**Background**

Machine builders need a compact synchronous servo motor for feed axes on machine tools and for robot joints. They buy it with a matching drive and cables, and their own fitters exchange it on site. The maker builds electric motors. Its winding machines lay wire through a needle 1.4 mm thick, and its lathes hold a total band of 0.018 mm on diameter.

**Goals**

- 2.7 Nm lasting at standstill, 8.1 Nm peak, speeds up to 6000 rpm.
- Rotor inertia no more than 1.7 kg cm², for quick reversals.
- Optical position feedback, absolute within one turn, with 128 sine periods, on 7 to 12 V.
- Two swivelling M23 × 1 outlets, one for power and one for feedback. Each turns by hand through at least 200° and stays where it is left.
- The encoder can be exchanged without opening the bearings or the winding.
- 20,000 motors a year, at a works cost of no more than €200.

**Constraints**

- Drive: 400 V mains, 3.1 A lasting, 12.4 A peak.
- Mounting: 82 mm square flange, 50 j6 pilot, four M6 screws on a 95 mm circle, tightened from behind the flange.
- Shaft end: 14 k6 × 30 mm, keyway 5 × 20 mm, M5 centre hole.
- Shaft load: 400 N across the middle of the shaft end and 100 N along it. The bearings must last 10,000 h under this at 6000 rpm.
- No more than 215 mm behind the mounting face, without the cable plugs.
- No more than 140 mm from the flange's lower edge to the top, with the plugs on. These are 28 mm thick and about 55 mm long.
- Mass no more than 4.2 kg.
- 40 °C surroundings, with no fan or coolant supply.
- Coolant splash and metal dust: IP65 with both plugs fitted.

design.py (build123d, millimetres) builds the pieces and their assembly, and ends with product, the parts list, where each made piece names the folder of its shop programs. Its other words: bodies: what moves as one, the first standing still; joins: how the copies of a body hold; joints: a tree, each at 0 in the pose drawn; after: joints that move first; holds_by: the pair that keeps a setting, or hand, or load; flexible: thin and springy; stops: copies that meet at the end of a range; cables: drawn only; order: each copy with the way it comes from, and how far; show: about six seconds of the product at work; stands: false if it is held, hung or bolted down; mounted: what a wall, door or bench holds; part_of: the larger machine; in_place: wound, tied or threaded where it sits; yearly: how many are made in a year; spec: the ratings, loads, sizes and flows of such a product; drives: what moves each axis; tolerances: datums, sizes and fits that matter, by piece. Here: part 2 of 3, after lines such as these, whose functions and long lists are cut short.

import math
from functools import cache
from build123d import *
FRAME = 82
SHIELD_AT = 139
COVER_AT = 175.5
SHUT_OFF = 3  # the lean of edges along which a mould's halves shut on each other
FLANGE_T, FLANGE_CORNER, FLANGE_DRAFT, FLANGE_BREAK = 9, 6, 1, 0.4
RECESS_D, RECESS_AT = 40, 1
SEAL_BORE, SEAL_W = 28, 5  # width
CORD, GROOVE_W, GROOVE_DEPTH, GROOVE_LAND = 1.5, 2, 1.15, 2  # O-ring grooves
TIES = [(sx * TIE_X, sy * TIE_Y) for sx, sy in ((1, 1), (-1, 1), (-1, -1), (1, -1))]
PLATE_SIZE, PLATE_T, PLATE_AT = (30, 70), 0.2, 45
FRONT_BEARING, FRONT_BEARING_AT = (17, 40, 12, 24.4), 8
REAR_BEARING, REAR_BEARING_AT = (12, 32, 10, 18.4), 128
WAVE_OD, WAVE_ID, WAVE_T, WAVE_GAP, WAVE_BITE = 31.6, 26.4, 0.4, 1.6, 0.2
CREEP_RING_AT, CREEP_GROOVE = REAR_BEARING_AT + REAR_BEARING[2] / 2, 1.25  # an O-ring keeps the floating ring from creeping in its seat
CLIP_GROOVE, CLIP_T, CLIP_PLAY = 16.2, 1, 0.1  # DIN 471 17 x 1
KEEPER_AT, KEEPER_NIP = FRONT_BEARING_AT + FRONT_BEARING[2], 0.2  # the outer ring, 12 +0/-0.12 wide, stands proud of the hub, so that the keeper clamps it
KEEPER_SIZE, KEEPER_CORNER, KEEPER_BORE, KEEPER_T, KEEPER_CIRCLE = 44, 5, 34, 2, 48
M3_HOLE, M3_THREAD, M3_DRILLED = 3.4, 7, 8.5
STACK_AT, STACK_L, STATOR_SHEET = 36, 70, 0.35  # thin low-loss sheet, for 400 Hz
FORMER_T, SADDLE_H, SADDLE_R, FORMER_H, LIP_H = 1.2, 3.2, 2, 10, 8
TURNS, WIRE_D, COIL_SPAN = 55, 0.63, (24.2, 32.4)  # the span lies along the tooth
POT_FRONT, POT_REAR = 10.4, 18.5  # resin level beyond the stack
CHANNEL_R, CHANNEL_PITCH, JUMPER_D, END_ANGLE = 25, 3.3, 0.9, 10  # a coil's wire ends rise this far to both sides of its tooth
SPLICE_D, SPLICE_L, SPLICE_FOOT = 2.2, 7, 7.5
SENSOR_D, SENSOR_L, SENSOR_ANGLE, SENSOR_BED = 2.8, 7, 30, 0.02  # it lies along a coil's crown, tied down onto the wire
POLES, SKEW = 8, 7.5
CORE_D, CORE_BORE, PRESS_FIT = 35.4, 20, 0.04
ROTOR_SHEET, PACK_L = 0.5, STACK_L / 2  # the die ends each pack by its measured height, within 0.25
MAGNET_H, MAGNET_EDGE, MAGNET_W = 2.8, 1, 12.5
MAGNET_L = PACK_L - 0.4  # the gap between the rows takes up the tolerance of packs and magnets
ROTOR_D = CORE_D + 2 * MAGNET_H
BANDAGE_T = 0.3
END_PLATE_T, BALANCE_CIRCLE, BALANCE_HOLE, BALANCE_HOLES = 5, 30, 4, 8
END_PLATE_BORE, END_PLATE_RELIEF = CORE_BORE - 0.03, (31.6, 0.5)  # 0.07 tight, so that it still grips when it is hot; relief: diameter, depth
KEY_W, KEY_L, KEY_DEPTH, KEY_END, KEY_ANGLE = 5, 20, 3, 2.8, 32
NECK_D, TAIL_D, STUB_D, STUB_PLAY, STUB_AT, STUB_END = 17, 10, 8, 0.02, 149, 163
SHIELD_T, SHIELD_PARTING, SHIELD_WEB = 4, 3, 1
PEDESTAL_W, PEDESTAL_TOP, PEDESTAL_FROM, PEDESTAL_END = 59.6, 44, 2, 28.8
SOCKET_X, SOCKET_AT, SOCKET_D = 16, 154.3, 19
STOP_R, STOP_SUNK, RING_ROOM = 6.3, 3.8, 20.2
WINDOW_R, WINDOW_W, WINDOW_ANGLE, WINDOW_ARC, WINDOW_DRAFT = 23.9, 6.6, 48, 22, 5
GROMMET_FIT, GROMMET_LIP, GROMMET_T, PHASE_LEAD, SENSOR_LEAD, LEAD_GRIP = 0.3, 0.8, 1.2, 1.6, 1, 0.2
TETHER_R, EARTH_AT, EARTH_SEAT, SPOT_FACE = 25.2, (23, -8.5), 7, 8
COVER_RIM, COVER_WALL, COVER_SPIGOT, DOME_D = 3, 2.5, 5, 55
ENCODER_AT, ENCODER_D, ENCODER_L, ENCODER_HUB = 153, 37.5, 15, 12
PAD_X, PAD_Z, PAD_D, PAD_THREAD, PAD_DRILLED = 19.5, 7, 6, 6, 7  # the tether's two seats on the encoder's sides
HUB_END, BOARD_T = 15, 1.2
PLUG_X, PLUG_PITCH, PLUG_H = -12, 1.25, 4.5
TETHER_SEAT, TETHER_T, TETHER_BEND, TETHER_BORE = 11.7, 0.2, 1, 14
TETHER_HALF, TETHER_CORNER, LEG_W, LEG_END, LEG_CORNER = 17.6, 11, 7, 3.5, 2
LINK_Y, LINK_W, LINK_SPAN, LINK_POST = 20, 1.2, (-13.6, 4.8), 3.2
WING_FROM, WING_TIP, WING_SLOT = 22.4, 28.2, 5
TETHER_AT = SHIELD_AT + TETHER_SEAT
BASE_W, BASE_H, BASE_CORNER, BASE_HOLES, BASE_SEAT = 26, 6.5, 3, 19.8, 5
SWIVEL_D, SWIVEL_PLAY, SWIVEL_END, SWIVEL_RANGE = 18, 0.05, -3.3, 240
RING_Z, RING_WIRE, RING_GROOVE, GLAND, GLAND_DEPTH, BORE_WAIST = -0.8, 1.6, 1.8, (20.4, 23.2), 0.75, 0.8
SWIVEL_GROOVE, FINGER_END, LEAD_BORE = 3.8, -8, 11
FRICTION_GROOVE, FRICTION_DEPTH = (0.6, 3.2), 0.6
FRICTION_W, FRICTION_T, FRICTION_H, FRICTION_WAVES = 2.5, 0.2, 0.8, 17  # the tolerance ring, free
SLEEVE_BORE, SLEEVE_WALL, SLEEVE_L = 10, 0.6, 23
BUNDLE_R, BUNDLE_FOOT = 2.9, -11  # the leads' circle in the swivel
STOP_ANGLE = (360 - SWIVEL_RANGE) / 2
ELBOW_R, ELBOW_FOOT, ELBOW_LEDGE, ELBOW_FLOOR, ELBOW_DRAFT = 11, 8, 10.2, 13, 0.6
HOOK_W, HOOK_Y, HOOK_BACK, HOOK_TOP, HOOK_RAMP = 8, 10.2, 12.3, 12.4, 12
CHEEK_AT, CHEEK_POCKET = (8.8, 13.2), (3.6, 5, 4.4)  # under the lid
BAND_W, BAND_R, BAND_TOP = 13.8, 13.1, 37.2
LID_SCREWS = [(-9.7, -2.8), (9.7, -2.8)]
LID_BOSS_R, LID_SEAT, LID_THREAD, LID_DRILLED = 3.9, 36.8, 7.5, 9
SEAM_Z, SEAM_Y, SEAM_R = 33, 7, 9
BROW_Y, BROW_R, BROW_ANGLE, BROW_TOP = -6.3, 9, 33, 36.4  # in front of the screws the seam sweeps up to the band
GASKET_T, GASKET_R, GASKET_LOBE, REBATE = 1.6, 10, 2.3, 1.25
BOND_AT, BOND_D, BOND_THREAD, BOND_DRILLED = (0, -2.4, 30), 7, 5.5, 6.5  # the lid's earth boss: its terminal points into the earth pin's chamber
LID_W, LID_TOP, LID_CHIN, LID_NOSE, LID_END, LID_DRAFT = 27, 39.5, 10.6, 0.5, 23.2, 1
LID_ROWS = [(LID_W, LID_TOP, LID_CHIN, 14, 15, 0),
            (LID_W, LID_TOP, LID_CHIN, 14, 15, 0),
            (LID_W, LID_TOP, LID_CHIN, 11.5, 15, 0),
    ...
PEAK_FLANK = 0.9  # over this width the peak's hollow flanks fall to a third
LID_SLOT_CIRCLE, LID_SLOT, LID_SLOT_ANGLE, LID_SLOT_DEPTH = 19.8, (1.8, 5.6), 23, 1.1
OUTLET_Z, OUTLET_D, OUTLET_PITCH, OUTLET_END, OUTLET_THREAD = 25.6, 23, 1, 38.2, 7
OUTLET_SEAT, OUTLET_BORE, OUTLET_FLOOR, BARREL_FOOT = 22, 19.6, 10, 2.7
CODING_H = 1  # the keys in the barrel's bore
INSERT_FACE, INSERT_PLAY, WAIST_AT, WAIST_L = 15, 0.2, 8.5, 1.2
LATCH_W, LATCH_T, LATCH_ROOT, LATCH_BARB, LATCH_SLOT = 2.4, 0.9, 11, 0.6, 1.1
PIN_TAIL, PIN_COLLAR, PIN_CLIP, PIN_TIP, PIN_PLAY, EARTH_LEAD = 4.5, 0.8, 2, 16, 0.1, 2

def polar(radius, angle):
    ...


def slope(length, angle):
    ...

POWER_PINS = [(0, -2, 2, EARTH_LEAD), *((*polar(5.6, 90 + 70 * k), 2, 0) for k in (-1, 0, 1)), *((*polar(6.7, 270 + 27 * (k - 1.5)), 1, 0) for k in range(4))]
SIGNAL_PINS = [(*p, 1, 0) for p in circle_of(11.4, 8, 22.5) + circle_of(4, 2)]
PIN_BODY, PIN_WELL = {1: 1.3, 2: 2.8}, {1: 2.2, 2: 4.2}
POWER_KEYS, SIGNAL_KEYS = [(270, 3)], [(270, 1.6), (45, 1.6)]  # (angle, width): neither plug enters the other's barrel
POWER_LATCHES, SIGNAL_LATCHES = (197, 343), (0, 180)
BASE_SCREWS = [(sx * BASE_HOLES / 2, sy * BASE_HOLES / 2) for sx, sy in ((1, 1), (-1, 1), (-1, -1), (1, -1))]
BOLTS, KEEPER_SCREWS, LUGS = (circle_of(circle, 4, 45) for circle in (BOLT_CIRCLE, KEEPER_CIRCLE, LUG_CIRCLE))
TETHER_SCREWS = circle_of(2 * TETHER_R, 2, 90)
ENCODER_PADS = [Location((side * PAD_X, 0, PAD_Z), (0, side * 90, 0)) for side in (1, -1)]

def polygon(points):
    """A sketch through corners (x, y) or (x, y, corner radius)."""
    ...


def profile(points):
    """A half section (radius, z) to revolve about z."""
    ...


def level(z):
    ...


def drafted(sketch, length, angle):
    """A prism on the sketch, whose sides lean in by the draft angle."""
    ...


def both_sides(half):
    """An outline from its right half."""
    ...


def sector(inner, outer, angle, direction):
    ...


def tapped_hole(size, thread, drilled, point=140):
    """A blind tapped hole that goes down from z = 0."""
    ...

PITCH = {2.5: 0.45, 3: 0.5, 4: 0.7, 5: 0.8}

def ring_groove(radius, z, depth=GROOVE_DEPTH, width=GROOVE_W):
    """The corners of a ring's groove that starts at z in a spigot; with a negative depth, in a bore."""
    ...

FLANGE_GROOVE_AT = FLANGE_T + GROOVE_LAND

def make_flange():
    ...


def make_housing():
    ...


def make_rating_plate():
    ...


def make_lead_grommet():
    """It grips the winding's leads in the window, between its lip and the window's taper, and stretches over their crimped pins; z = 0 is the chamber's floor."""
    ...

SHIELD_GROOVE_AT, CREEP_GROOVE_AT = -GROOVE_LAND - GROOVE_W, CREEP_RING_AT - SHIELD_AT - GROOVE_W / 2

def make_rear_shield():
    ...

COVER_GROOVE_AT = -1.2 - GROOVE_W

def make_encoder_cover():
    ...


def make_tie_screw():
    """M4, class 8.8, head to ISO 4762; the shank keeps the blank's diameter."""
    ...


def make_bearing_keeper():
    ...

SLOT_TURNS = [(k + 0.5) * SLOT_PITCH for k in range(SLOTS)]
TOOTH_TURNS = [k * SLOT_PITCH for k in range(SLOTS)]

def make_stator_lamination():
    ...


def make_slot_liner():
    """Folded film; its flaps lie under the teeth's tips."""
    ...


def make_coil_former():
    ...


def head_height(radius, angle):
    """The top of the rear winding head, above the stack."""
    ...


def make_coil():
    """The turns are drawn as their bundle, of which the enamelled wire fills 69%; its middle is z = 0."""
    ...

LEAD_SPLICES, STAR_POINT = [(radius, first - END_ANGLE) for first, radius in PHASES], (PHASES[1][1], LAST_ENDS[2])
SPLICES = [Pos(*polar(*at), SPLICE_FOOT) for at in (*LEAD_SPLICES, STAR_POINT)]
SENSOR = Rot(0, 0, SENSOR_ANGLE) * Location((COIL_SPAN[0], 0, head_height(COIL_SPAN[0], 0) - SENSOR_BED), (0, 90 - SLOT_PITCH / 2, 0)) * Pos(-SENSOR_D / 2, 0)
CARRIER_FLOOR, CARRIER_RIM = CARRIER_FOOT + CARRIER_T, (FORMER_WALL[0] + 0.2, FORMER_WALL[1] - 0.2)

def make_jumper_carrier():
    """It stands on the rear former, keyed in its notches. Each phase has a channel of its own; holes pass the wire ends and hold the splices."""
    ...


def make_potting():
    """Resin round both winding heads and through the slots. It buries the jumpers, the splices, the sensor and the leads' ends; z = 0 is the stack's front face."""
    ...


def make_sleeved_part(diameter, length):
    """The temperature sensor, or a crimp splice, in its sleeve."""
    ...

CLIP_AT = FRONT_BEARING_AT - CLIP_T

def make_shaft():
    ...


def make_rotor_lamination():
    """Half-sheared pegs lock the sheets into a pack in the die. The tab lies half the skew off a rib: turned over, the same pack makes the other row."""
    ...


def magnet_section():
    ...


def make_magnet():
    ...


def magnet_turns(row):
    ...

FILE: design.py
def make_bandage():
    """Glass tape over the crowns; its resin fills the valleys between them."""
    with BuildPart() as bandage:
        for row in (0, 1):
            with BuildSketch(level(row * PACK_L)):
                Circle(ROTOR_D / 2 + BANDAGE_T)
                Circle(CORE_D / 2 + MAGNET_EDGE + 0.3, mode=Mode.SUBTRACT)
                with PolarLocations(0, POLES, magnet_turns(row)[0]):
                    add(magnet_section(), mode=Mode.SUBTRACT)
            extrude(amount=PACK_L)
    return bandage.part


END_PLATE_CHAMFER = 0.5
END_PLATE_INSIDE = [(END_PLATE_RELIEF[0] / 2 + END_PLATE_RELIEF[1], 0), (END_PLATE_RELIEF[0] / 2, END_PLATE_RELIEF[1]),
                    (END_PLATE_BORE / 2 + END_PLATE_CHAMFER, END_PLATE_RELIEF[1]), (END_PLATE_BORE / 2, END_PLATE_RELIEF[1] + END_PLATE_CHAMFER)]


def make_rotor_end_plate():
    """It is pressed on until its rim, z = 0, meets the pack; the relief clears the last sheet's pegs."""
    rim, bore, edge, top = ROTOR_D / 2, END_PLATE_BORE / 2, END_PLATE_CHAMFER, END_PLATE_T
    with BuildPart() as plate:
        revolve(profile([*END_PLATE_INSIDE, (bore, top - edge), (bore + edge, top), (rim - edge, top), (rim, top - edge), (rim, edge), (rim - edge, 0)]), Axis.Z)
        with PolarLocations(BALANCE_CIRCLE / 2, BALANCE_HOLES):
            Hole(BALANCE_HOLE / 2)  # they take balancing putty
    return plate.part


# ---------------------------------------------------------------- encoder


LEG_ROOT, LEG_SCREW = PAD_X - TETHER_BEND, ENCODER_AT + PAD_Z - TETHER_AT


def tether_flat(reach):
    """Plate, links and wings, with the legs' strips out to x = reach."""
    (post, wing), top = LINK_SPAN, LINK_Y + LINK_W
    half = [(reach, LEG_W / 2), (TETHER_HALF, LEG_W / 2, 0.5), (TETHER_HALF, TETHER_HALF - TETHER_CORNER, 2), (TETHER_HALF - TETHER_CORNER, TETHER_HALF, 2),
            (post, TETHER_HALF, 1), (post, LINK_Y, 1), (wing + LINK_POST, LINK_Y, 1), (wing + LINK_POST, WING_TIP - 2, 1), (wing, WING_TIP, 1), (-wing, WING_TIP, 1.5),
            (-wing, WING_FROM, 1.5), (wing, WING_FROM, 0.5), (wing, top, 0.5), (-TETHER_HALF, top, 2), (-TETHER_HALF, LEG_W / 2, 0.5), (-reach, LEG_W / 2)]
    with BuildSketch() as flat:
        add(polygon(half + [(p[0], -p[1], *p[2:]) for p in reversed(half)]))
        Circle(TETHER_BORE / 2, mode=Mode.SUBTRACT)
        with Locations(*TETHER_SCREWS):
            SlotOverall(WING_SLOT, M3_HOLE, mode=Mode.SUBTRACT)
    return flat.sketch


def make_encoder_tether():
    """Two folded legs give way along x, two slender links along y and z: 45, 20 and under 1 N/mm. Against turning it has 700 N m/rad. z = 0 lies on the shield's bosses."""
    t, bend, top = TETHER_T, TETHER_BEND, LEG_SCREW + LEG_END
    with BuildPart() as tether:
        extrude(tether_flat(LEG_ROOT), t)
        with BuildPart(mode=Mode.PRIVATE) as leg:
            with BuildSketch(Plane.XZ):
                with Locations((LEG_ROOT, t + bend)):
                    add(sector(bend, bend + t, 90, -45))
                add(polygon([(PAD_X, t + bend), (PAD_X + t, t + bend), (PAD_X + t, top), (PAD_X, top)]))
            extrude(amount=LEG_W / 2, both=True)
            fillet(leg.edges().filter_by(Axis.X).group_by(Axis.Z)[-1], LEG_CORNER)
            with Locations(Location((PAD_X + t, 0, LEG_SCREW), (0, 90, 0))):
                Hole(M3_HOLE / 2, 2 * t)
        with PolarLocations(0, 2):
            add(leg.part)
    return tether.part


def make_encoder_body():
    with BuildPart() as body:
        r, bore = ENCODER_D / 2, ENCODER_HUB / 2 + 0.04
        revolve(profile([(bore, 0), (r - 0.5, 0), (r, 0.5), (r, ENCODER_L), (r - 2, ENCODER_L), (r - 2, 9), (bore, 9)]), Axis.Z)
        with Locations(*ENCODER_PADS):
            Cylinder(PAD_D / 2, 2, align=(Align.CENTER, Align.CENTER, Align.MAX))
            add(tapped_hole(3, PAD_THREAD, PAD_DRILLED), mode=Mode.SUBTRACT)
    return body.part


def make_encoder_hub():
    """The hollow shaft with its code disc."""
    with BuildPart() as hub:
        r, foot, floor = ENCODER_HUB / 2, STUB_AT - ENCODER_AT, STUB_END - ENCODER_AT + 0.5
        revolve(profile([(STUB_D / 2 + 0.3, foot), (r, foot), (r, 10), (15.5, 10), (15.5, 11), (r, 11), (r, HUB_END), (2.15, HUB_END), (2.15, floor),
                         (STUB_D / 2, floor), (STUB_D / 2, foot + 0.3)]), Axis.Z)
    return hub.part


PLUG_SIZE = (4, 8 * PLUG_PITCH + 1.5)


def make_encoder_board():
    """The ring board: optical reader below; amplifier, memory, line driver and keyed header above."""
    with BuildPart() as board:
        with BuildSketch():
            Circle(ENCODER_D / 2 - 0.5)
            Circle(ENCODER_HUB / 2 + 1.5, mode=Mode.SUBTRACT)
        extrude(amount=BOARD_T)
        with BuildSketch():
            with Locations((12.5, 0)):
                Rectangle(5, 7)
        extrude(amount=-3)
        with BuildSketch(level(BOARD_T)):
            with Locations((12.5, 0)):
                Rectangle(7, 7)
            with Locations(*[Rot(0, 0, a) * Pos(13, 0) for a in (55, 105, 255, 305)]):
                Rectangle(4, 5)
        extrude(amount=1.4)
        with BuildSketch(level(BOARD_T)):
            with Locations((PLUG_X, 0)):
                Rectangle(PLUG_SIZE[0] + 1.4, PLUG_SIZE[1] + 1.4)
                add(plug_outline(), mode=Mode.SUBTRACT)
        extrude(amount=PLUG_H - 1.5)
    return board.part


def plug_outline():
    w, l = PLUG_SIZE[0] / 2, PLUG_SIZE[1] / 2
    return polygon([(-w, -l), (w, -l), (w, l - 1.2), (w - 1.2, l), (-w, l)])


def make_encoder_plug():
    with BuildPart() as plug:
        extrude(plug_outline(), PLUG_H)
    return plug.part


# ---------------------------------------------------------------- connectors


@cache
def base_casting():
    with BuildPart() as base:
        with BuildSketch():
            RectangleRounded(BASE_W, BASE_W, BASE_CORNER)
        extrude(amount=BASE_H, taper=1.5)
        fillet(base.edges().group_by(Axis.Z)[-1], 1.4)
        seat = BASE_HOLES / 2 - 3
        with PolarLocations(0, 4):
            add(Solid.extrude_taper((level(BASE_H) * polygon([(seat - 0.1, seat - 0.1, 3.1), (BASE_W, seat - 0.1), (BASE_W, BASE_W), (seat - 0.1, BASE_W)])).face(),
                                    Vector(0, 0, BASE_SEAT - BASE_H), 3), mode=Mode.SUBTRACT)
        with Locations(*BASE_SCREWS):
            Cone(1.6, 1.85, BASE_SEAT, align=(Align.CENTER, Align.CENTER, Align.MIN), mode=Mode.SUBTRACT)
        bore, inner, outer = SWIVEL_D / 2, GLAND[0] / 2, GLAND[1] / 2
        # the gland for the seat's O-ring; the swivel's bore, chamfered below for the wire ring and above for the other two rings
        revolve(profile([(inner - 0.05, 0), (outer + 0.05, 0), (outer, GLAND_DEPTH), (inner, GLAND_DEPTH)]), Axis.Z, mode=Mode.SUBTRACT)
        revolve(profile([(0, 0), (bore + 0.3, 0), (bore - 0.48, BORE_WAIST), (bore - 0.3, BASE_H - 1.4), (bore + 0.5, BASE_H), (0, BASE_H)]), Axis.Z, mode=Mode.SUBTRACT)
    return base.part


def make_connector_base():
    with BuildPart() as base:
        add(base_casting())
        Hole(SWIVEL_D / 2)
    return base.part


def below_seam(gap, low=ELBOW_LEDGE):
    """All that lies under and in front of the seam between elbow and lid, moved out by gap. The seam rises at the back, arches over to the screws and sweeps up to the band."""
    y = lambda z: SEAM_Y - slope(z - ELBOW_FOOT, SHUT_OFF)
    brow = BROW_Y - slope(BROW_TOP - SEAM_Z, 90 - BROW_ANGLE)
    with BuildPart() as room:
        with BuildSketch(Plane.YZ):
            add(polygon([(-30, -5), (y(-5), -5), (y(SEAM_Z), SEAM_Z, SEAM_R), (BROW_Y, SEAM_Z, BROW_R), (brow, BROW_TOP), (-30, BROW_TOP)]))
            if gap:
                offset(amount=gap, kind=Kind.INTERSECTION)
            add(polygon([(-40, -10), (50, -10), (50, low), (-40, low)]))
        extrude(amount=30, both=True)
    return room.part


@cache
def elbow_column():
    """A round column with a front band and two screw ribs; the flutes between them pass the base screws."""
    (x, y) = LID_SCREWS[1]
    with BuildPart() as column:
        with BuildSketch(level(ELBOW_FOOT)) as plan:
            Circle(BAND_R)
            Rectangle(BAND_W, 2 * BAND_R, align=(Align.CENTER, Align.MAX), mode=Mode.INTERSECT)
            Circle(ELBOW_R)
            with Locations(*LID_SCREWS):
                Circle(LID_BOSS_R)
            add(polygon(both_sides([(x + LID_BOSS_R, y), (x + LID_BOSS_R, SEAM_Y)])))
            fillet([v for v in plan.vertices() if v.Y < y - 1], 0.7)
        extrude(amount=BAND_TOP - ELBOW_FOOT, taper=ELBOW_DRAFT)
    return column.part


def elbow_room_plan():
    return polygon(both_sides([(6.7, -8.2, 6.4), (6.7, 1.2, 1), (10.1, 1.2, 1.2), (10.1, 14)]))


@cache
def elbow_room():
    with BuildPart() as room:
        add(drafted(level(ELBOW_FLOOR) * elbow_room_plan(), LID_TOP - ELBOW_FLOOR, -1.2))
    return room.part


def band_zone(clear, top):
    """The part of the elbow's front band that rises into the lid."""
    with BuildPart() as zone:
        extrude(level(top) * sector(ELBOW_R + 0.2 - clear, 20, 66 + 10 * clear, -90), SEAM_Z - top, taper=-4)
    return zone.part


@cache
def elbow_belly():
    """The bowl by which the column grows out of its neck: quickly at the sides, gently in front."""
    with BuildPart() as belly:
        revolve(profile([(0, ELBOW_FOOT), (ELBOW_R, ELBOW_FOOT), (13, ELBOW_FOOT + 2.2, 8), (17, ELBOW_FOOT + 10), (40, ELBOW_FOOT + 10), (40, 70), (0, 70)]), Axis.Z)
        with BuildPart(mode=Mode.PRIVATE) as front:
            revolve(profile([(0, 0), (14.2, 0), (14.2, ELBOW_FOOT), (15.8, ELBOW_FOOT + 4, 10), (17, ELBOW_FOOT + 12), (50, ELBOW_FOOT + 12), (50, 80), (0, 80)]), Axis.Z)
        with Locations((0, 3)):
            add(front.part, mode=Mode.INTERSECT)
        # behind, it fills out to meet the lid's chin
        extrude(Plane.XZ * polygon(both_sides([(12.7, LID_CHIN, 2.6), (16, 24)])), -36)
    return belly.part


def chin_hook(clear):
    """The tooth on the elbow's ledge; its ramp draws the lid's chin onto the gasket."""
    half, foot = HOOK_W / 2 + clear, HOOK_Y - clear / 4
    with BuildPart() as hook:
        add(drafted(level(ELBOW_FOOT) * polygon(both_sides([(half, SEAM_Y), (half, HOOK_BACK + clear)])), HOOK_TOP + clear - ELBOW_FOOT, 2.5))
        ramp = [(0, ELBOW_LEDGE), (foot, ELBOW_LEDGE), (foot + slope(3, HOOK_RAMP), ELBOW_LEDGE + 3), (0, ELBOW_LEDGE + 3)]
        extrude(Plane.YZ * polygon(ramp), HOOK_W, both=True, mode=Mode.SUBTRACT)
    return hook.part


SWIVEL_R = (SWIVEL_D - SWIVEL_PLAY) / 2
ELBOW_SPIGOT = [(SWIVEL_R - 0.4, SWIVEL_END), (SWIVEL_R, SWIVEL_END + 0.8), (SWIVEL_R, BASE_H, 0.2), (ELBOW_R + 0.5, BASE_H)]


@cache
def elbow_casting():
    with BuildPart() as elbow:
        add(elbow_column())
        add(below_seam(0) + band_zone(0, BAND_TOP), mode=Mode.INTERSECT)
        add(elbow_belly(), mode=Mode.INTERSECT)
        add(chin_hook(0))
        revolve(profile([(0, ELBOW_FOOT), (ELBOW_R, ELBOW_FOOT), (ELBOW_R - 0.1, BASE_H - 0.3), (SWIVEL_R + 0.5, BASE_H - 0.3, 0.5), (SWIVEL_R + 0.3, SWIVEL_END), (0, SWIVEL_END)]), Axis.Z)
        # the finger that meets the rib in the pedestal
        extrude(level(SWIVEL_END) * sector(STOP_R, SWIVEL_R - 0.5, STOP_ANGLE, 90), FINGER_END - SWIVEL_END, taper=2)
        add(elbow_room(), mode=Mode.SUBTRACT)
        with Locations((0, 0, FINGER_END)):
            Cone(LEAD_BORE / 2 + 0.6, LEAD_BORE / 2, ELBOW_FLOOR - FINGER_END, align=(Align.CENTER, Align.CENTER, Align.MIN), mode=Mode.SUBTRACT)
    return elbow.part


def make_connector_elbow():
    with BuildPart() as elbow:
        add(elbow_casting())
        revolve(profile([*ELBOW_SPIGOT, (ELBOW_R + 0.5, SWIVEL_END)]), Axis.Z, mode=Mode.SUBTRACT)
        revolve(profile(ring_groove(SWIVEL_R, SWIVEL_GROOVE)), Axis.Z, mode=Mode.SUBTRACT)
        revolve(profile(ring_groove(SWIVEL_R, FRICTION_GROOVE[0], FRICTION_DEPTH, FRICTION_GROOVE[1] - FRICTION_GROOVE[0])), Axis.Z, mode=Mode.SUBTRACT)
        with Locations((0, 0, RING_Z)):
            Torus((SWIVEL_D - RING_WIRE + RING_GROOVE) / 2, RING_GROOVE / 2, mode=Mode.SUBTRACT)  # groove to DIN 7993 A18
        with Locations(*[(x, y, SEAM_Z) for x, y in LID_SCREWS]):
            add(tapped_hole(2.5, LID_THREAD, LID_DRILLED), mode=Mode.SUBTRACT)
    return elbow.part


def gasket_plan(clear):
    (x, y), lobe = LID_SCREWS[1], GASKET_LOBE + clear
    with BuildSketch() as plan:
        Circle(GASKET_R + clear)
        with Locations(*LID_SCREWS):
            Circle(lobe)
        add(polygon(both_sides([(x + lobe, y), (x + lobe, ELBOW_R)])))
    return plan.sketch


def make_lid_gasket():
    """It follows the seam, and is drawn free: the lid squeezes it by 22%, until its rim meets the elbow."""
    with BuildPart() as gasket:
        add(below_seam(GASKET_T, LID_CHIN))
        add(below_seam(0, LID_CHIN), mode=Mode.SUBTRACT)
        with BuildSketch():
            add(gasket_plan(0))
            with Locations(*LID_SCREWS):
                Circle(1.35, mode=Mode.SUBTRACT)
        extrude(amount=LID_TOP, mode=Mode.INTERSECT)
        add(lid_body(), mode=Mode.INTERSECT)
        add(elbow_room(), mode=Mode.SUBTRACT)
    return gasket.part


OUTLET = Location((0, 0, OUTLET_Z), (-90, 0, 0))  # z along the barrel


def lid_quarter(y, half, high, fullness, peak=0):
    """A quarter of a section, from the parting line beside the barrel's axis to the lid's middle."""
    points = []
    for k in range(33):
        across, up = polar(1, 90 - 90 * (1 - k / 32) * (1 - k / 48))  # closer together toward the peak
        reach = (abs(across) ** fullness + up**fullness) ** (-1 / fullness)
        x = reach * across * half * (1 - slope(abs(high / half) * reach * up, LID_DRAFT))
        points.append((x, y, OUTLET_Z + reach * up * high + peak * math.exp(-abs(x) / PEAK_FLANK) * up))
    return Edge.make_spline(points, parameters=list(range(len(points))))


@cache
def lid_body():
    """A half-round nose, and one skin that flows from it into the round neck and rises to the peak that shows the coding key's side."""
    sections = []
    for k, (width, top, chin, above, below, peak) in enumerate(LID_ROWS):
        y = LID_NOSE + (LID_END - LID_NOSE) * k / (len(LID_ROWS) - 1)
        sections.append([lid_quarter(y, side * width / 2, z - OUTLET_Z, *form) for side in (1, -1) for z, *form in ((top, above, peak), (chin, below))])
    axis = Edge.make_line((0, LID_NOSE, LID_CHIN), (0, LID_NOSE, LID_TOP))
    with BuildPart() as body:
        loft([Face(Wire(section)) for section in sections])
        revolve(Face(Wire([*sections[0][:2], axis])), Axis((0, LID_NOSE, 0), (0, 0, -1)), 180)
    return body.part


@cache
def outlet_core():
    with BuildPart() as core:
        revolve(profile([(0, SEAM_Y - 1), (8.9, SEAM_Y - 1), (9.1, OUTLET_FLOOR + 0.3), (OUTLET_SEAT / 2 - 0.6, OUTLET_FLOOR + 0.3, 0.5),
                         (OUTLET_SEAT / 2 - 0.2, LID_END), (0, LID_END)]), Axis.Z)
    return OUTLET * core.part


@cache
def lid_room():
    """Cored from below: the hollow with the earth boss, the seam's side with the gasket's rebate, the band's window, the hook's notch and a pocket in each cheek."""
    with BuildPart() as room:
        add(drafted(level(SEAM_Z - SEAM_R - 1) * elbow_room_plan(), LID_TOP - 2.8 - SEAM_Z + SEAM_R + 1, 1.2))
        fillet(room.edges().group_by(Axis.Z)[-1], 0.8)
        split(bisect_by=Plane((0, SEAM_Y + REBATE, ELBOW_FOOT), x_dir=(1, 0, 0), z_dir=(0, 1, slope(1, SHUT_OFF))), keep=Keep.BOTTOM)
        add(below_seam(0))
        add(below_seam(REBATE) & drafted(level(ELBOW_LEDGE) * gasket_plan(0.45), LID_TOP - ELBOW_LEDGE, ELBOW_DRAFT))
        add(band_zone(0.2, BAND_TOP + 0.1))
        add(chin_hook(0.2))
        with BuildSketch(level(LID_CHIN - 1)):
            with Locations(CHEEK_AT, (-CHEEK_AT[0], CHEEK_AT[1])):
                RectangleRounded(*CHEEK_POCKET[:2], 1.2)
        extrude(amount=CHEEK_POCKET[2] + 1, taper=4)
        with Locations(BOND_AT):
            Cone(BOND_D / 2, BOND_D / 2 + 0.3, 7, align=(Align.CENTER, Align.CENTER, Align.MIN), mode=Mode.SUBTRACT)
            Cone(1.05, 0.8, BOND_THREAD, align=(Align.CENTER, Align.CENTER, Align.MIN))
    return room.part


@cache
def lid_casting():
    with BuildPart() as lid:
        add(lid_body())
        add(lid_room(), mode=Mode.SUBTRACT)
        add(outlet_core(), mode=Mode.SUBTRACT)
        for x, y in LID_SCREWS:
            with BuildSketch(level(LID_SEAT)):
                SlotCenterPoint((1.3 * x, 1.3 * y), (x, y), 5.6)
            extrude(amount=4, taper=-4, mode=Mode.SUBTRACT)
            with Locations((x, y, SEAM_Z)):
                Cone(1.35, 1.6, LID_SEAT - SEAM_Z, align=(Align.CENTER, Align.CENTER, Align.MIN), mode=Mode.SUBTRACT)
        with BuildSketch(level(LID_TOP - LID_SLOT_DEPTH)):
            with Locations((0, LID_NOSE)):
                with PolarLocations(LID_SLOT_CIRCLE / 2, 2, -90 - LID_SLOT_ANGLE, 4 * LID_SLOT_ANGLE):
                    RectangleRounded(*LID_SLOT, 0.5)
        extrude(amount=2 * LID_SLOT_DEPTH, taper=-5, mode=Mode.SUBTRACT)
    return lid.part


def make_connector_lid():
    with BuildPart() as lid:
        add(lid_casting())
        with Locations(OUTLET * Pos(0, 0, LID_END)):
            CounterSinkHole(OUTLET_SEAT / 2, OUTLET_SEAT / 2 + 0.2, LID_END - OUTLET_FLOOR, 90)
        with Locations(Location(BOND_AT, (180, 0, 0))):
            add(tapped_hole(3, BOND_THREAD, BOND_DRILLED), mode=Mode.SUBTRACT)
    return lid.part


# Barrels and inserts are measured along the barrel from the floor of the lid's bore
OUTLET_L, OUTLET_SHOULDER = OUTLET_END - OUTLET_FLOOR, LID_END - OUTLET_FLOOR
THREAD_FROM = OUTLET_L - OUTLET_THREAD
OUTLET_SPIGOT_R, CODING_R = (OUTLET_SEAT + 0.05) / 2, OUTLET_BORE / 2 - CODING_H
KNURL_AT, KNURL_W = 8, 4  # a straight knurl on the spigot, against the plug's coupling nut
BARREL_OUTSIDE = [(OUTLET_D / 2 - 0.7, OUTLET_L), (OUTLET_D / 2, OUTLET_L - 0.7), (OUTLET_D / 2, THREAD_FROM), (OUTLET_D / 2 - 0.15, THREAD_FROM - 0.15),
                  (OUTLET_D / 2 - 0.15, OUTLET_SHOULDER), (OUTLET_SPIGOT_R, OUTLET_SHOULDER), (OUTLET_SPIGOT_R, BARREL_FOOT + 0.8), (OUTLET_SPIGOT_R - 0.3, BARREL_FOOT)]
BARREL_MOUTH = [(OUTLET_BORE / 2 + 0.4, OUTLET_L), (CODING_R, OUTLET_L - CODING_H - 0.4)]  # one chamfer leads into the bore and onto the keys

def keyed_bore(keys):
    with BuildSketch() as bore:
        Circle(OUTLET_BORE / 2)
        for angle, width in keys:
            with PolarLocations(OUTLET_BORE / 2, 1, angle):
                Rectangle(2 * CODING_H + 0.4, width, mode=Mode.SUBTRACT)
    return bore.sketch


def keyed_barrel(keys):
    """The keys run the bore's whole length: they clock the insert, and the cable's plug before any pin meets it."""
    with BuildPart() as barrel:
        revolve(profile([*BARREL_OUTSIDE, (CODING_R, BARREL_FOOT), *BARREL_MOUTH[::-1]]), Axis.Z)
        extrude(keyed_bore(keys), OUTLET_L, mode=Mode.SUBTRACT)
    return barrel.part


def make_connector_barrel():
    return keyed_barrel(POWER_KEYS)


def make_signal_barrel():
    return keyed_barrel(SIGNAL_KEYS)


INSERT_R, LATCH_CATCH = (OUTLET_BORE - INSERT_PLAY) / 2, BARREL_FOOT - 0.15
LATCH_BACK = [(INSERT_R, LATCH_CATCH), (INSERT_R - slope(LATCH_ROOT - LATCH_CATCH, SHUT_OFF), LATCH_ROOT), (INSERT_R - 0.55, INSERT_FACE)]
LATCH_HALF, POCKET_R = LATCH_W / 2 + LATCH_SLOT, LATCH_BACK[1][0] - LATCH_T - LATCH_SLOT


def latch_window():
    """The room round a latch, on +x: a pocket behind it, and a channel from the face, down which a blade frees it."""
    with BuildPart() as window:
        for z in (0, LATCH_ROOT):
            back, half = POCKET_R - slope(LATCH_ROOT - z, 0.6), LATCH_HALF + slope(LATCH_ROOT - z, SHUT_OFF)
            with BuildSketch(level(z)):
                add(polygon([(back, -half, 0.8), (OUTLET_SEAT, -half), (OUTLET_SEAT, half), (back, half, 0.8)]))
        loft(ruled=True)
        with BuildSketch(Plane.XZ):
            add(polygon([*LATCH_BACK[1:], (OUTLET_SEAT, INSERT_FACE), (OUTLET_SEAT, LATCH_ROOT)]))
        extrude(amount=LATCH_HALF + 0.2, both=True)
    return window.part


def latch_arm():
    """It springs out behind the barrel's foot, after 1% of strain."""
    (tip, _), (root, _), barb = LATCH_BACK[0], LATCH_BACK[1], OUTLET_BORE / 2 + LATCH_BARB
    with BuildPart() as arm:
        with BuildSketch(Plane.XZ):
            add(polygon([(root - LATCH_T, LATCH_ROOT), (tip - LATCH_T + 0.08, 0.2), (tip, 0.2), (barb, LATCH_CATCH - 0.6), (barb, LATCH_CATCH), *LATCH_BACK[:2]]))
        extrude(amount=LATCH_W, both=True)
        with BuildSketch(level(LATCH_ROOT)):
            Rectangle(2 * OUTLET_SEAT, LATCH_W)
        extrude(amount=-LATCH_ROOT, taper=0.6, mode=Mode.INTERSECT)
    return arm.part


def chamber(size, lead):
    """A contact's own room: a tube round its crimp, the waist that its clip snaps through, and a well in the face."""
    waist, tube, well, start = (PIN_BODY[size] + PIN_PLAY) / 2, PIN_BODY[size] / 2 + 0.36, PIN_WELL[size] / 2, WAIST_AT + lead
    end = start + WAIST_L
    return profile([(0, 0), (tube + slope(start, 0.6), 0), (tube, start), (waist, start), (waist, end), (well, end), (well + slope(INSERT_FACE - end, 0.6), INSERT_FACE), (0, INSERT_FACE)])


def contact_insert(pins, keys, latches):
    """It is wired in front of the barrel and then pushed into it, down to the lid's floor."""
    with BuildPart() as insert:
        Cone(INSERT_R, INSERT_R - slope(INSERT_FACE, 0.6), INSERT_FACE, align=(Align.CENTER, Align.CENTER, Align.MIN))
        with BuildSketch():
            for angle, width in keys:
                with PolarLocations(OUTLET_BORE / 2, 1, angle):
                    Rectangle(2 * CODING_H + 0.5, width + INSERT_PLAY)
        extrude(amount=INSERT_FACE, taper=-0.55, mode=Mode.SUBTRACT)
        with Locations(*[Rot(0, 0, angle) for angle in latches]):
            add(latch_window(), mode=Mode.SUBTRACT)
            add(latch_arm())
        for x, y, size, lead in pins:
            revolve(Pos(x, y) * chamber(size, lead), Axis((x, y, 0), (0, 0, 1)), mode=Mode.SUBTRACT)
    return insert.part


def make_power_insert():
    return contact_insert(POWER_PINS, POWER_KEYS, POWER_LATCHES)


def make_signal_insert():
    return contact_insert(SIGNAL_PINS, SIGNAL_KEYS, SIGNAL_LATCHES)


# ---------------------------------------------------------------- bought parts


def make_pin(size):
    """A crimp pin; z = 0 is the collar that stops behind the waist. Its clip spreads in front of the waist, and a tube pushed over the pin frees it."""
    body, clip = PIN_BODY[size] / 2, WAIST_L + PIN_PLAY
    neck, front = body - 0.2, clip + PIN_CLIP
    with BuildPart() as pin:
        revolve(profile([(body + 0.38, clip), (body + 0.26, clip), (body - 0.12, front), (body, front)]), Axis.Z)
        with BuildSketch(level(clip)):
            with PolarLocations(0, 2, angular_range=180):
                Rectangle(4 * body, 0.5 * body)
        extrude(amount=PIN_CLIP, mode=Mode.SUBTRACT)
        revolve(profile([(0, -1), (body - 0.3, -1), (body - 0.3, -PIN_TAIL), (body, -PIN_TAIL), (body, -PIN_COLLAR), (body + 0.3, -PIN_COLLAR), (body + 0.3, 0), (body, 0),
                         (body, WAIST_L), (neck, WAIST_L), (neck, front), (body, front), (body, front + 0.3), (size / 2, front + 0.3),
                         (size / 2, PIN_TIP, size * 0.45), (0, PIN_TIP)]), Axis.Z)
    return pin.part


def make_friction_ring():
    """A corrugated strip, drawn free. The base's bore presses each wave in with 90 N: 2.8 N m of friction, and bare metal contact all round."""
    floor, pitch = SWIVEL_R - FRICTION_DEPTH, 360 / (FRICTION_WAVES + 1)
    crest = floor + FRICTION_H - FRICTION_T
    inside = [(radius, (k + share) * pitch) for k in range(FRICTION_WAVES) for share, radius in ((0, floor), (0.1, floor), (0.42, crest), (0.58, crest), (0.9, floor))]
    inside.append((floor, FRICTION_WAVES * pitch))
    with BuildPart() as ring:
        extrude(polygon([polar(r, a) for r, a in inside] + [polar(r + FRICTION_T, a) for r, a in reversed(inside)]), FRICTION_W)
    return ring.part


def make_cap_screw(size, length):
    head, key = {3: (5.5, 2.5), 4: (7, 3)}[size]
    with BuildPart() as screw:
        tip = 0.12 * size
        revolve(profile([(0, -length), (size / 2 - tip, -length), (size / 2, tip - length), (size / 2, 0), (head / 2, 0), (head / 2, size * 0.9), (head * 0.45, size), (0, size)]), Axis.Z)
        with BuildSketch(level(size)):
            RegularPolygon(key / 2, 6, major_radius=False)
        extrude(amount=-0.55 * size, mode=Mode.SUBTRACT)
    return screw.part


def make_button_screw(length):
    with BuildPart() as screw:
        revolve(profile([(0, -length), (1.15, -length), (1.5, 0.36 - length), (1.5, 0), (2.85, 0), (2.85, 0.3), (2.3, 1.2, 2), (1.2, 1.65), (0, 1.65)]), Axis.Z)
        with BuildSketch(level(1.65)):
            RegularPolygon(1, 6, major_radius=False)
        extrude(amount=-1.1, mode=Mode.SUBTRACT)
    return screw.part


def make_pan_screw(size, length, lobes=False):
    """With a cross recess, or a six-lobed socket."""
    head, high = {2.5: (5, 2.1), 3: (5.6, 2.4)}[size]
    with BuildPart() as screw:
        tip = 0.12 * size
        revolve(profile([(0, -length), (size / 2 - tip, -length), (size / 2, tip - length), (size / 2, 0), (head / 2, 0), (head / 2, high, high * 0.55), (0, high)]), Axis.Z)
        with BuildSketch(level(high)):
            if lobes:
                Circle(0.47 * size)
                with PolarLocations(0.52 * size, 6):
                    Circle(0.18 * size, mode=Mode.SUBTRACT)
            else:
                Rectangle(0.95 * size, 0.25 * size)
                Rectangle(0.25 * size, 0.95 * size)
        extrude(amount=-0.55 * high, mode=Mode.SUBTRACT)
    return screw.part


def ball_track(bearing, play):
    bore, outside, width, _ = bearing
    with BuildPart() as track:
        with Locations((0, 0, width / 2)):
            Torus((bore + outside) / 4, 0.14 * (outside - bore) + play)
    return track.part


def make_inner_ring(bearing):
    bore, _, width, over = bearing
    with BuildPart() as ring:
        revolve(profile([(bore / 2, 0, 0.6), (over / 2, 0), (over / 2, width), (bore / 2, width, 0.6)]), Axis.Z)
        add(ball_track(bearing, 0.02), mode=Mode.SUBTRACT)
    return ring.part


def make_outer_ring(bearing):
    """With the balls and both seals."""
    _, outside, width, over = bearing
    r, land, inside = outside / 2, 0.4 * outside, over / 2 + 0.05
    with BuildPart() as ring:
        revolve(profile([(inside, 0.3), (land, 0.3), (land, 0), (r, 0, 0.6), (r, width, 0.6), (land, width), (land, width - 0.3), (inside, width - 0.3)]), Axis.Z)
        add(ball_track(bearing, 0))
    return ring.part


def make_o_ring(bore, cord):
    with BuildPart() as ring:
        Torus((bore + cord) / 2, cord / 2)
    return ring.part


def make_shaft_seal():
    """Its open side, with the garter spring, is z = 0 and faces out."""
    r, out, w = FRONT_BEARING[0] / 2, SEAL_BORE / 2, SEAL_W
    with BuildPart() as seal:
        revolve(profile([(out - 1.3, 0, 0.3), (out - 0.3, 0), (out, 0.5), (out, w - 0.4), (out - 0.4, w), (r + 1.2, w), (r + 1, w - 1.4), (r, 1.9), (r + 0.7, 0.7),
                         (r + 2.1, 0.7, 0.3), (r + 2.1, 1.3), (r + 1.8, 1.5), (r + 2.3, 2, 0.4), (r + 1.8, 2.6), (r + 2.1, w - 1.3), (out - 1.4, w - 1.3)]), Axis.Z)
    return seal.part


def make_wave_washer():
    """Drawn a little into both faces that it presses on."""
    wave = (WAVE_GAP - WAVE_T) / 2 + WAVE_BITE
    rims = [Edge.make_spline([(*polar(d / 2, a), wave + wave * math.cos(math.radians(3 * a))) for a in range(0, 360, 10)], periodic=True) for d in (WAVE_ID, WAVE_OD)]
    with BuildPart() as washer:
        extrude(Face.make_surface_from_curves(*rims), amount=WAVE_T, dir=(0, 0, 1))
    return washer.part


def make_circlip():
    lug, back, wide, gap, hole = 3.8, 2.3, 3.4, 3.3, 1.7
    inner, across = CLIP_GROOVE / 2, (gap + wide) / 2
    with BuildPart() as ring:
        with BuildSketch() as flat:
            with Locations((0, 0.2 * back)):
                Circle(inner + 0.8 * back)
            with Locations((-across, -0.6 * inner), (across, -0.6 * inner)):
                Rectangle(wide, inner + lug, align=(Align.CENTER, Align.MAX))
            Circle(inner + lug, mode=Mode.INTERSECT)
            Circle(inner, mode=Mode.SUBTRACT)
            Rectangle(gap, inner + 2 * lug, align=(Align.CENTER, Align.MAX), mode=Mode.SUBTRACT)
            fillet(flat.vertices(), 0.15 * back)
            down = math.sqrt((inner + lug - hole) ** 2 - across**2)
            with Locations((-across, -down), (across, -down)):
                Circle(hole / 2, mode=Mode.SUBTRACT)
        extrude(amount=CLIP_T)
    return ring.part


def make_wire_ring():
    gap = math.degrees(2 * math.asin(3.5 / SWIVEL_D))
    with BuildPart() as ring:
        Torus(SWIVEL_D / 2, RING_WIRE / 2, major_angle=360 - gap, rotation=(0, 0, gap / 2))
    return ring.part


def make_lead_sleeve():
    """It keeps the leads together where they twist in the swivel; z = 0 is its upper end."""
    with BuildPart() as sleeve:
        with BuildSketch():
            Circle(SLEEVE_BORE / 2 + SLEEVE_WALL)
            Circle(SLEEVE_BORE / 2, mode=Mode.SUBTRACT)
        extrude(amount=-SLEEVE_L)
    return sleeve.part


TERMINAL_T, TERMINAL_BARREL, TERMINAL_END, LOCK_T = 0.75, 3.3, 9, 0.8


def make_lock_washer():
    """Drawn as the screw flattens it."""
    with BuildPart() as washer:
        with BuildSketch():
            Circle(3.1)
            Circle(1.55, mode=Mode.SUBTRACT)
            Rectangle(4, 0.4, align=(Align.MAX, Align.CENTER), mode=Mode.SUBTRACT)
        extrude(amount=LOCK_T)
    return washer.part


def make_earth_terminal():
    with BuildPart() as terminal:
        with BuildSketch():
            Circle(2.85)
            Rectangle(4.8, 0.85 * TERMINAL_BARREL, align=(Align.MIN, Align.CENTER))
            Circle(1.6, mode=Mode.SUBTRACT)
        extrude(amount=TERMINAL_T)
        with BuildSketch(Plane.YZ.offset(TERMINAL_END)):
            with Locations((0, TERMINAL_BARREL / 2)):
                Circle(TERMINAL_BARREL / 2)
                Circle(TERMINAL_BARREL / 2 - TERMINAL_T, mode=Mode.SUBTRACT)
        extrude(amount=-4.8)
    return terminal.part


# ---------------------------------------------------------------- places

MOTOR = Location(Plane((0, 0, FRAME / 2), x_dir=(-1, 0, 0), z_dir=(0, 1, 0)))
SIDES = {"power": -1, "signal": 1}


def station(z, turn=0, x=0, y=0):
    return MOTOR * Pos(x, y, z) * Rot(0, 0, turn)


def on_rotor(z, turn=0):
    return station(z, turn - KEY_ANGLE)


def socket(name):
    return Pos(SIDES[name] * SOCKET_X, SOCKET_AT, FRAME / 2 + PEDESTAL_TOP)


def insert_seat(name):
    return socket(name) * OUTLET * Pos(0, 0, OUTLET_FLOOR)


FLIP = Rot(0, 180, 0)
STACK_END = STACK_AT + STACK_L
STATOR_COUNT, PACK_COUNT = round(STACK_L / STATOR_SHEET), round(PACK_L / ROTOR_SHEET)
EARTH_TERMINALS = [station(SHIELD_AT + EARTH_SEAT, 90, *EARTH_AT), socket("power") * Location(BOND_AT, (180, 0, -90))]
PLUG_AT = ENCODER_AT + ENCODER_L + BOARD_T

if __name__ == "__main__":
    stator_sheet, rotor_sheet, liner, former, coil = make_stator_lamination(), make_rotor_lamination(), make_slot_liner(), make_coil_former(), make_coil()
    magnet, end_plate, splice = make_magnet(), make_rotor_end_plate(), make_sleeved_part(SPLICE_D, SPLICE_L)
    base, elbow, lid, gasket, friction_ring = make_connector_base(), make_connector_elbow(), make_connector_lid(), make_lid_gasket(), make_friction_ring()
    tie_screw, m3x8, m3x10 = make_tie_screw(), make_cap_screw(3, 8), make_pan_screw(3, 10, lobes=True)
    m3x5, m3x6, lid_screw, big_pin, small_pin = make_pan_screw(3, 5), make_pan_screw(3, 6), make_pan_screw(2.5, 10, lobes=True), make_pin(2), make_pin(1)
    swivel_ring, seat_ring, wire_ring, cover_screw = make_o_ring(15.5, CORD), make_o_ring(21, 1), make_wire_ring(), make_button_screw(8)
    assembly = Compound(children=[
        station(0) * make_flange(),  # Flange-1
        station(FLANGE_T) * make_housing(),  # Housing-1
        station(SHIELD_AT) * make_rear_shield(),  # Rear shield-1
        station(COVER_AT) * make_encoder_cover(),  # Encoder cover-1
        station(PLATE_AT, 90, -FRAME / 2) * make_rating_plate(),  # Rating plate-1
        *[station(SHIELD_AT + SHIELD_T, 0, x, y) * tie_screw for x, y in TIES],  # Tie screw
        *[station(COVER_AT + COVER_RIM, 0, x, y) * cover_screw for x, y in LUGS],  # Cover screw
        station(FLANGE_GROOVE_AT + GROOVE_W / 2) * make_o_ring(70, CORD),  # Flange O-ring-1
        station(SHIELD_AT + SHIELD_GROOVE_AT + GROOVE_W / 2) * make_o_ring(71, CORD),  # Shield O-ring-1
        station(COVER_AT + COVER_GROOVE_AT + GROOVE_W / 2) * make_o_ring(58, CORD),  # Cover O-ring-1
        station(RECESS_AT) * make_shaft_seal(),  # Shaft seal-1
        station(FRONT_BEARING_AT) * make_outer_ring(FRONT_BEARING),  # Front bearing outer ring-1
        station(FRONT_BEARING_AT) * make_inner_ring(FRONT_BEARING),  # Front bearing inner ring-1
        station(REAR_BEARING_AT) * make_outer_ring(REAR_BEARING),  # Rear bearing outer ring-1
        station(REAR_BEARING_AT) * make_inner_ring(REAR_BEARING),  # Rear bearing inner ring-1
        station(REAR_BEARING_AT + REAR_BEARING[2] - WAVE_BITE) * make_wave_washer(),  # Wave washer-1
        station(CREEP_RING_AT) * make_o_ring(31.5, CORD),  # Bearing O-ring-1
        station(KEEPER_AT) * make_bearing_keeper(),  # Bearing keeper-1
        *[station(KEEPER_AT + KEEPER_T, 0, x, y) * m3x8 for x, y in KEEPER_SCREWS],  # Keeper screw
        *[station(STACK_AT + k * STATOR_SHEET) * stator_sheet for k in range(STATOR_COUNT)],  # Stator lamination
        *[station(STACK_AT - FORMER_T, a) * liner for a in SLOT_TURNS],  # Slot liner
        *[place * former for place in (station(STACK_AT) * FLIP, station(STACK_END))],  # Coil former
        *[station(STACK_AT + STACK_L / 2, a - 90) * coil for a in TOOTH_TURNS],  # Coil
        station(STACK_AT) * make_potting(),  # Potting-1
        station(STACK_END + FORMER_H) * make_jumper_carrier(),  # Jumper carrier-1
        station(STACK_END) * SENSOR * make_sleeved_part(SENSOR_D, SENSOR_L),  # Temperature sensor-1
        *[station(STACK_END) * place * splice for place in SPLICES[:3]],  # Lead splice
        station(STACK_END) * SPLICES[3] * splice,  # Star splice-1
        on_rotor(0) * make_shaft(),  # Shaft-1
        on_rotor(CLIP_AT) * make_circlip(),  # Bearing circlip-1
        *[place * end_plate for place in (on_rotor(STACK_AT) * FLIP, on_rotor(STACK_END))],  # Rotor end plate
        *[on_rotor(STACK_AT + PACK_L) * turn * Pos(0, 0, k * ROTOR_SHEET) * rotor_sheet for turn in (FLIP, Pos()) for k in range(PACK_COUNT)],  # Rotor lamination
        *[on_rotor(z, a) * magnet for row, z in enumerate((STACK_AT, STACK_END - MAGNET_L)) for a in magnet_turns(row)],  # Magnet
        on_rotor(STACK_AT) * make_bandage(),  # Bandage-1
        station(ENCODER_AT) * make_encoder_body(),  # Encoder body-1
        station(ENCODER_AT) * make_encoder_hub(),  # Encoder hub-1
        station(ENCODER_AT + ENCODER_L) * make_encoder_board(),  # Encoder board-1
        station(PLUG_AT, 0, PLUG_X) * make_encoder_plug(),  # Encoder plug-1
        station(ENCODER_AT + HUB_END) * make_cap_screw(4, 12),  # Hub screw-1
        station(TETHER_AT) * make_encoder_tether(),  # Encoder tether-1
        *[station(ENCODER_AT) * pad * Pos(0, 0, TETHER_T) * m3x5 for pad in ENCODER_PADS],  # Encoder screw
        *[station(TETHER_AT + TETHER_T, 0, x, y) * m3x6 for x, y in TETHER_SCREWS],  # Tether screw
        *[place * make_earth_terminal() for place in EARTH_TERMINALS],  # Earth terminal
        *[place * Pos(0, 0, TERMINAL_T) * make_lock_washer() for place in EARTH_TERMINALS],  # Lock washer
        *[place * Pos(0, 0, TERMINAL_T + LOCK_T) * m3x6 for place in EARTH_TERMINALS],  # Earth screw
        station(SHIELD_AT + SHIELD_T) * make_lead_grommet(),  # Lead grommet-1
        *[socket(n) * base for n in SIDES],  # Connector base
        *[socket(n) * Pos(0, 0, GLAND_DEPTH / 2) * seat_ring for n in SIDES],  # Seat O-ring
        *[socket(n) * Pos(x, y, BASE_SEAT) * m3x10 for n in SIDES for x, y in BASE_SCREWS],  # Base screw
        *[socket(n) * elbow for n in SIDES],  # Connector elbow
        *[socket(n) * Pos(0, 0, SWIVEL_GROOVE + GROOVE_W / 2) * swivel_ring for n in SIDES],  # Swivel O-ring
        *[socket(n) * Pos(0, 0, (sum(FRICTION_GROOVE) - FRICTION_W) / 2) * friction_ring for n in SIDES],  # Friction ring
        *[socket(n) * Pos(0, 0, RING_Z) * wire_ring for n in SIDES],  # Wire ring
        *[socket(n) * Pos(0, 0, ELBOW_FLOOR + 1) * make_lead_sleeve() for n in SIDES],  # Lead sleeve
        *[socket(n) * gasket for n in SIDES],  # Lid gasket
        *[socket(n) * lid for n in SIDES],  # Connector lid
        *[socket(n) * Pos(x, y, LID_SEAT) * lid_screw for n in SIDES for x, y in LID_SCREWS],  # Lid screw
        insert_seat("power") * make_connector_barrel(),  # Connector barrel-1
        insert_seat("signal") * make_signal_barrel(),  # Signal barrel-1
        insert_seat("power") * make_power_insert(),  # Power insert-1
        insert_seat("signal") * make_signal_insert(),  # Signal insert-1
        *[insert_seat("power") * Pos(x, y, WAIST_AT + lead) * big_pin for x, y, _, lead in POWER_PINS[:4]],  # Power pin
        *[insert_seat(n) * Pos(x, y, WAIST_AT) * small_pin for n, pins in (("power", POWER_PINS[4:]), ("signal", SIGNAL_PINS)) for x, y, *_ in pins],  # Signal pin
    ])

# ---------------------------------------------------------------- product


def copies(name, first, last=None):
    """Copies 1 to first, or first to last."""
    return [f"{name}-{k}" for k in (range(first, last + 1) if last else range(1, first + 1))]


def spot(place, *point):
    return [round(v, 2) for v in (place * Pos(*point)).position]


def way(place, *direction):
    return [round(v, 3) for v in ((place * Pos(*direction)).position - place.position).normalized()]


def thread(size, start, end, male=False, pitch=None):
    return {"male": male, "d": size, "pitch": pitch or PITCH[size], "from": list(start), "to": list(end)}


def put(names, side, travel):
    return {"put": [names] if isinstance(names, str) else names, "from": side, "travel": travel}


def radial(angle):
    return way(MOTOR, *polar(1, angle), 0)


FRONT, REAR, ABOVE, BELOW = [0, -1, 0], [0, 1, 0], [0, 0, 1], [0, 0, -1]
STATOR_SHEETS, ROTOR_SHEETS = copies("Stator lamination", STATOR_COUNT), copies("Rotor lamination", 2 * PACK_COUNT)
PACKS = [ROTOR_SHEETS[:PACK_COUNT], ROTOR_SHEETS[PACK_COUNT:]]
HEAD_PARTS = ["Jumper carrier-1", "Temperature sensor-1", "Star splice-1", *copies("Lead splice", 3)]
PINS = {"power": copies("Power pin", 4) + copies("Signal pin", 4), "signal": copies("Signal pin", 5, 14)}
NUMBER = {"power": 1, "signal": 2}
INSERTS = {"power": "Power insert-1", "signal": "Signal insert-1"}
BARRELS = {"power": "Connector barrel-1", "signal": "Signal barrel-1"}
TORQUE, PEAK_TORQUE, RPM = 2.7, 8.1, 6000
BLACK = "#1f1f22 paint"
FRONT_BEARING_TYPE, REAR_BEARING_TYPE = (f"deep-groove ball bearing {size}-2RS C3, sealed, greased for life, to 150 C" for size in (6203, 6201))
SPLICE_TYPE = "parallel crimp splice for enamelled wire, serrated, 0.5 to 1.5 mm2 in all, sleeved"  # its wires lie side by side in one crimp; drawn as crimped
ENCODER = "optical sine-cosine encoder 37.5 mm, hollow shaft 8, 128 periods, single-turn, 7 to 12 V"


def connector_steps(name):
    n = NUMBER[name]
    return [
        {"group": f"{name} swivel", "steps": [{"put": [f"Connector elbow-{n}"]}, put(f"Swivel O-ring-{n}", BELOW, 20), put(f"Friction ring-{n}", BELOW, 20),
                                              put(f"Connector base-{n}", BELOW, 20),
                                              {"put": [f"Wire ring-{n}"], "in_place": "opened"}, put(f"Seat O-ring-{n}", BELOW, 12), put(f"Lead sleeve-{n}", BELOW, 25)]},
        put(f"@{name} swivel", ABOVE, 15),
        put(copies("Base screw", 4 * n - 3, 4 * n), ABOVE, 45),
    ]


def earth_parts(n):
    return [f"{piece}-{n}" for piece in ("Earth terminal", "Lock washer", "Earth screw")]


def lid_steps(name):
    """The leads are drawn out through the loose lid and its barrel, crimped there and clicked into the insert. The lid's short earth lead goes in ahead of the insert."""
    n = NUMBER[name]
    return [
        put(f"Lid gasket-{n}", ABOVE, 30),
        {"group": f"{name} insert", "steps": [{"put": [INSERTS[name]]}, put(PINS[name], FRONT, 30)]},
        {"group": f"{name} lid", "steps": [{"put": [f"Connector lid-{n}"]}, put(BARRELS[name], REAR, 20), put(f"@{name} insert", REAR, 32),
                                           *(put(part, BELOW, 30) for part in BONDING[name])]},
        put(f"@{name} lid", ABOVE, 35),
        put(copies("Lid screw", 2 * n - 1, 2 * n), ABOVE, 15),
    ]


BONDING = {"power": earth_parts(2), "signal": []}


def via(place, point, direction, body="frame"):
    return [body, spot(place, *point), way(place, *direction)]


def cable(d, colour, *through):
    return {"d": d, "finish": f"{colour} plastic", "through": list(through)}


def in_head(radius, angle, height, direction=(0, 0, 1)):
    return via(MOTOR, (*polar(radius, angle), STACK_END + height), direction)


def on_coil(radius, angle, heading):
    """A wire end on the shoulder of a coil."""
    return in_head(radius, angle, head_height(radius, angle), (0, 0, heading))


def in_channel(radius, angle, lift=0):
    return in_head(radius, angle, FORMER_H + CARRIER_FLOOR + JUMPER_D / 2 + 0.1 + lift, (*polar(1, angle + 90), 0))


def jumper(radius, start, end):
    """Up from a coil, through the carrier, along the channel, and down to the phase's next coil."""
    rise = FORMER_H + 0.5
    return [on_coil(radius, start, 1), in_head(radius, start, rise), *(in_channel(radius, a) for a in (start + 7, (start + end) / 2, end - 7)),
            in_head(radius, end, rise, (0, 0, -1)), on_coil(radius, end, -1)]


def to_star(radius, start, aside):
    """From a phase's last coil along its channel, and over the ribs into the star splice."""
    star, angle = STAR_POINT
    return [*jumper(radius, start, angle)[:3], in_channel(radius, angle - 20), in_channel((radius + 3 * star) / 4 + aside, angle - 6, 4),
            in_head(star + aside, angle, SPLICE_FOOT + SPLICE_L, (0, 0, -1))]


def from_sensor(side):
    aside = side * SENSOR_LEAD / 2
    return [via(station(STACK_END) * SENSOR, (0, aside, SENSOR_L), (0, 0, 1)),
            *(via(station(STACK_END, SENSOR_ANGLE), (COIL_SPAN[1], aside, height), (0, 0, 1)) for height in (FORMER_H + CARRIER_FLOOR, POT_REAR))]


def through_window(angle):
    return [via(MOTOR, (*polar(WINDOW_R, angle), SHIELD_AT + z), (0, 0, 1)) for z in (-3, SHIELD_T + GROMMET_T)]


def to_pin(name, pin, *detour, below=0):
    """Up the pedestal, through the swivel's sleeve, and round the elbow into the pin's chamber and crimp barrel. Two leads to one pin lie one below the other."""
    x, y, _, lead = pin
    body, lane = f"{name} connector", polar(BUNDLE_R, math.degrees(math.atan2(y, x)))
    return [via(socket(name), (*lane, BUNDLE_FOOT), (0, 0, 1)), via(socket(name), (*lane, ELBOW_FLOOR - 1), (0, 0, 1), body), *detour,
            *(via(insert_seat(name), (x, y + off, z), (0, 0, 1), body) for off, z in ((below, 0), (below / 2, WAIST_AT + lead - PIN_TAIL)))]


def past_terminal(side):
    return via(socket("power"), (4.2 * side, 2, OUTLET_Z + 2.5), (0, 0.4, 1), "power connector")


def encoder_lead(k):
    y, top = (k - 3.5) * PLUG_PITCH, PLUG_AT + PLUG_H
    return [via(MOTOR, (PLUG_X, y, top), (0, 0, 1)), via(MOTOR, (PLUG_X - 5.5, y, top + 5), (-1, 0, 0)), via(MOTOR, (PLUG_X - 11, y, top - 1), (0, 0, -1)),
            via(MOTOR, (PLUG_X - 11, 12, SOCKET_AT + 2 + 0.7 * y), (0.1, 1, 0)), *to_pin("signal", SIGNAL_PINS[k])]


# Supplies, all from the outside drive, which also holds the fuses and the stop circuit:
#   U, V, W   inverter on 400 to 480 V, 3.1 A, 12.4 A peak: 2 mm pins, 0.75 mm2 leads to the lead splices, four coils in series a phase, star point in its splice
#   PE        leading 2 mm pin, 0.75 mm2 leads to ring terminals on the rear shield and in the power connector's lid;
#             housing, flange and cover are bonded to the shield by their bare, turned joint faces
#   screens   of both cables, and the bond of each shell: barrel, lid, bare seam, elbow, friction ring, base, bare sole, rear shield
#   KTY84     2 mA from the drive's temperature input: the two 1 mm pins that lie furthest from the phases; two more are kept for a brake
#   encoder   7 to 12 V, 60 mA, ground, and pairs for sine, cosine and data: eight 1 mm pins, 0.14 mm2 leads, keyed plug on the board
# Winding: 0.96 N m/A cold, and 4.2 ohm and 20 mH between terminals.
PHASE_COLOURS = ("brown", "black", "grey")
EARTH_COLOUR, CRIMP = "#7fb52a", (TERMINAL_END, 0, TERMINAL_BARREL / 2)
UNDER_TERMINAL = via(socket("power"), (0, 5.2, OUTLET_Z - 1), (0, 1, 1), "power connector")
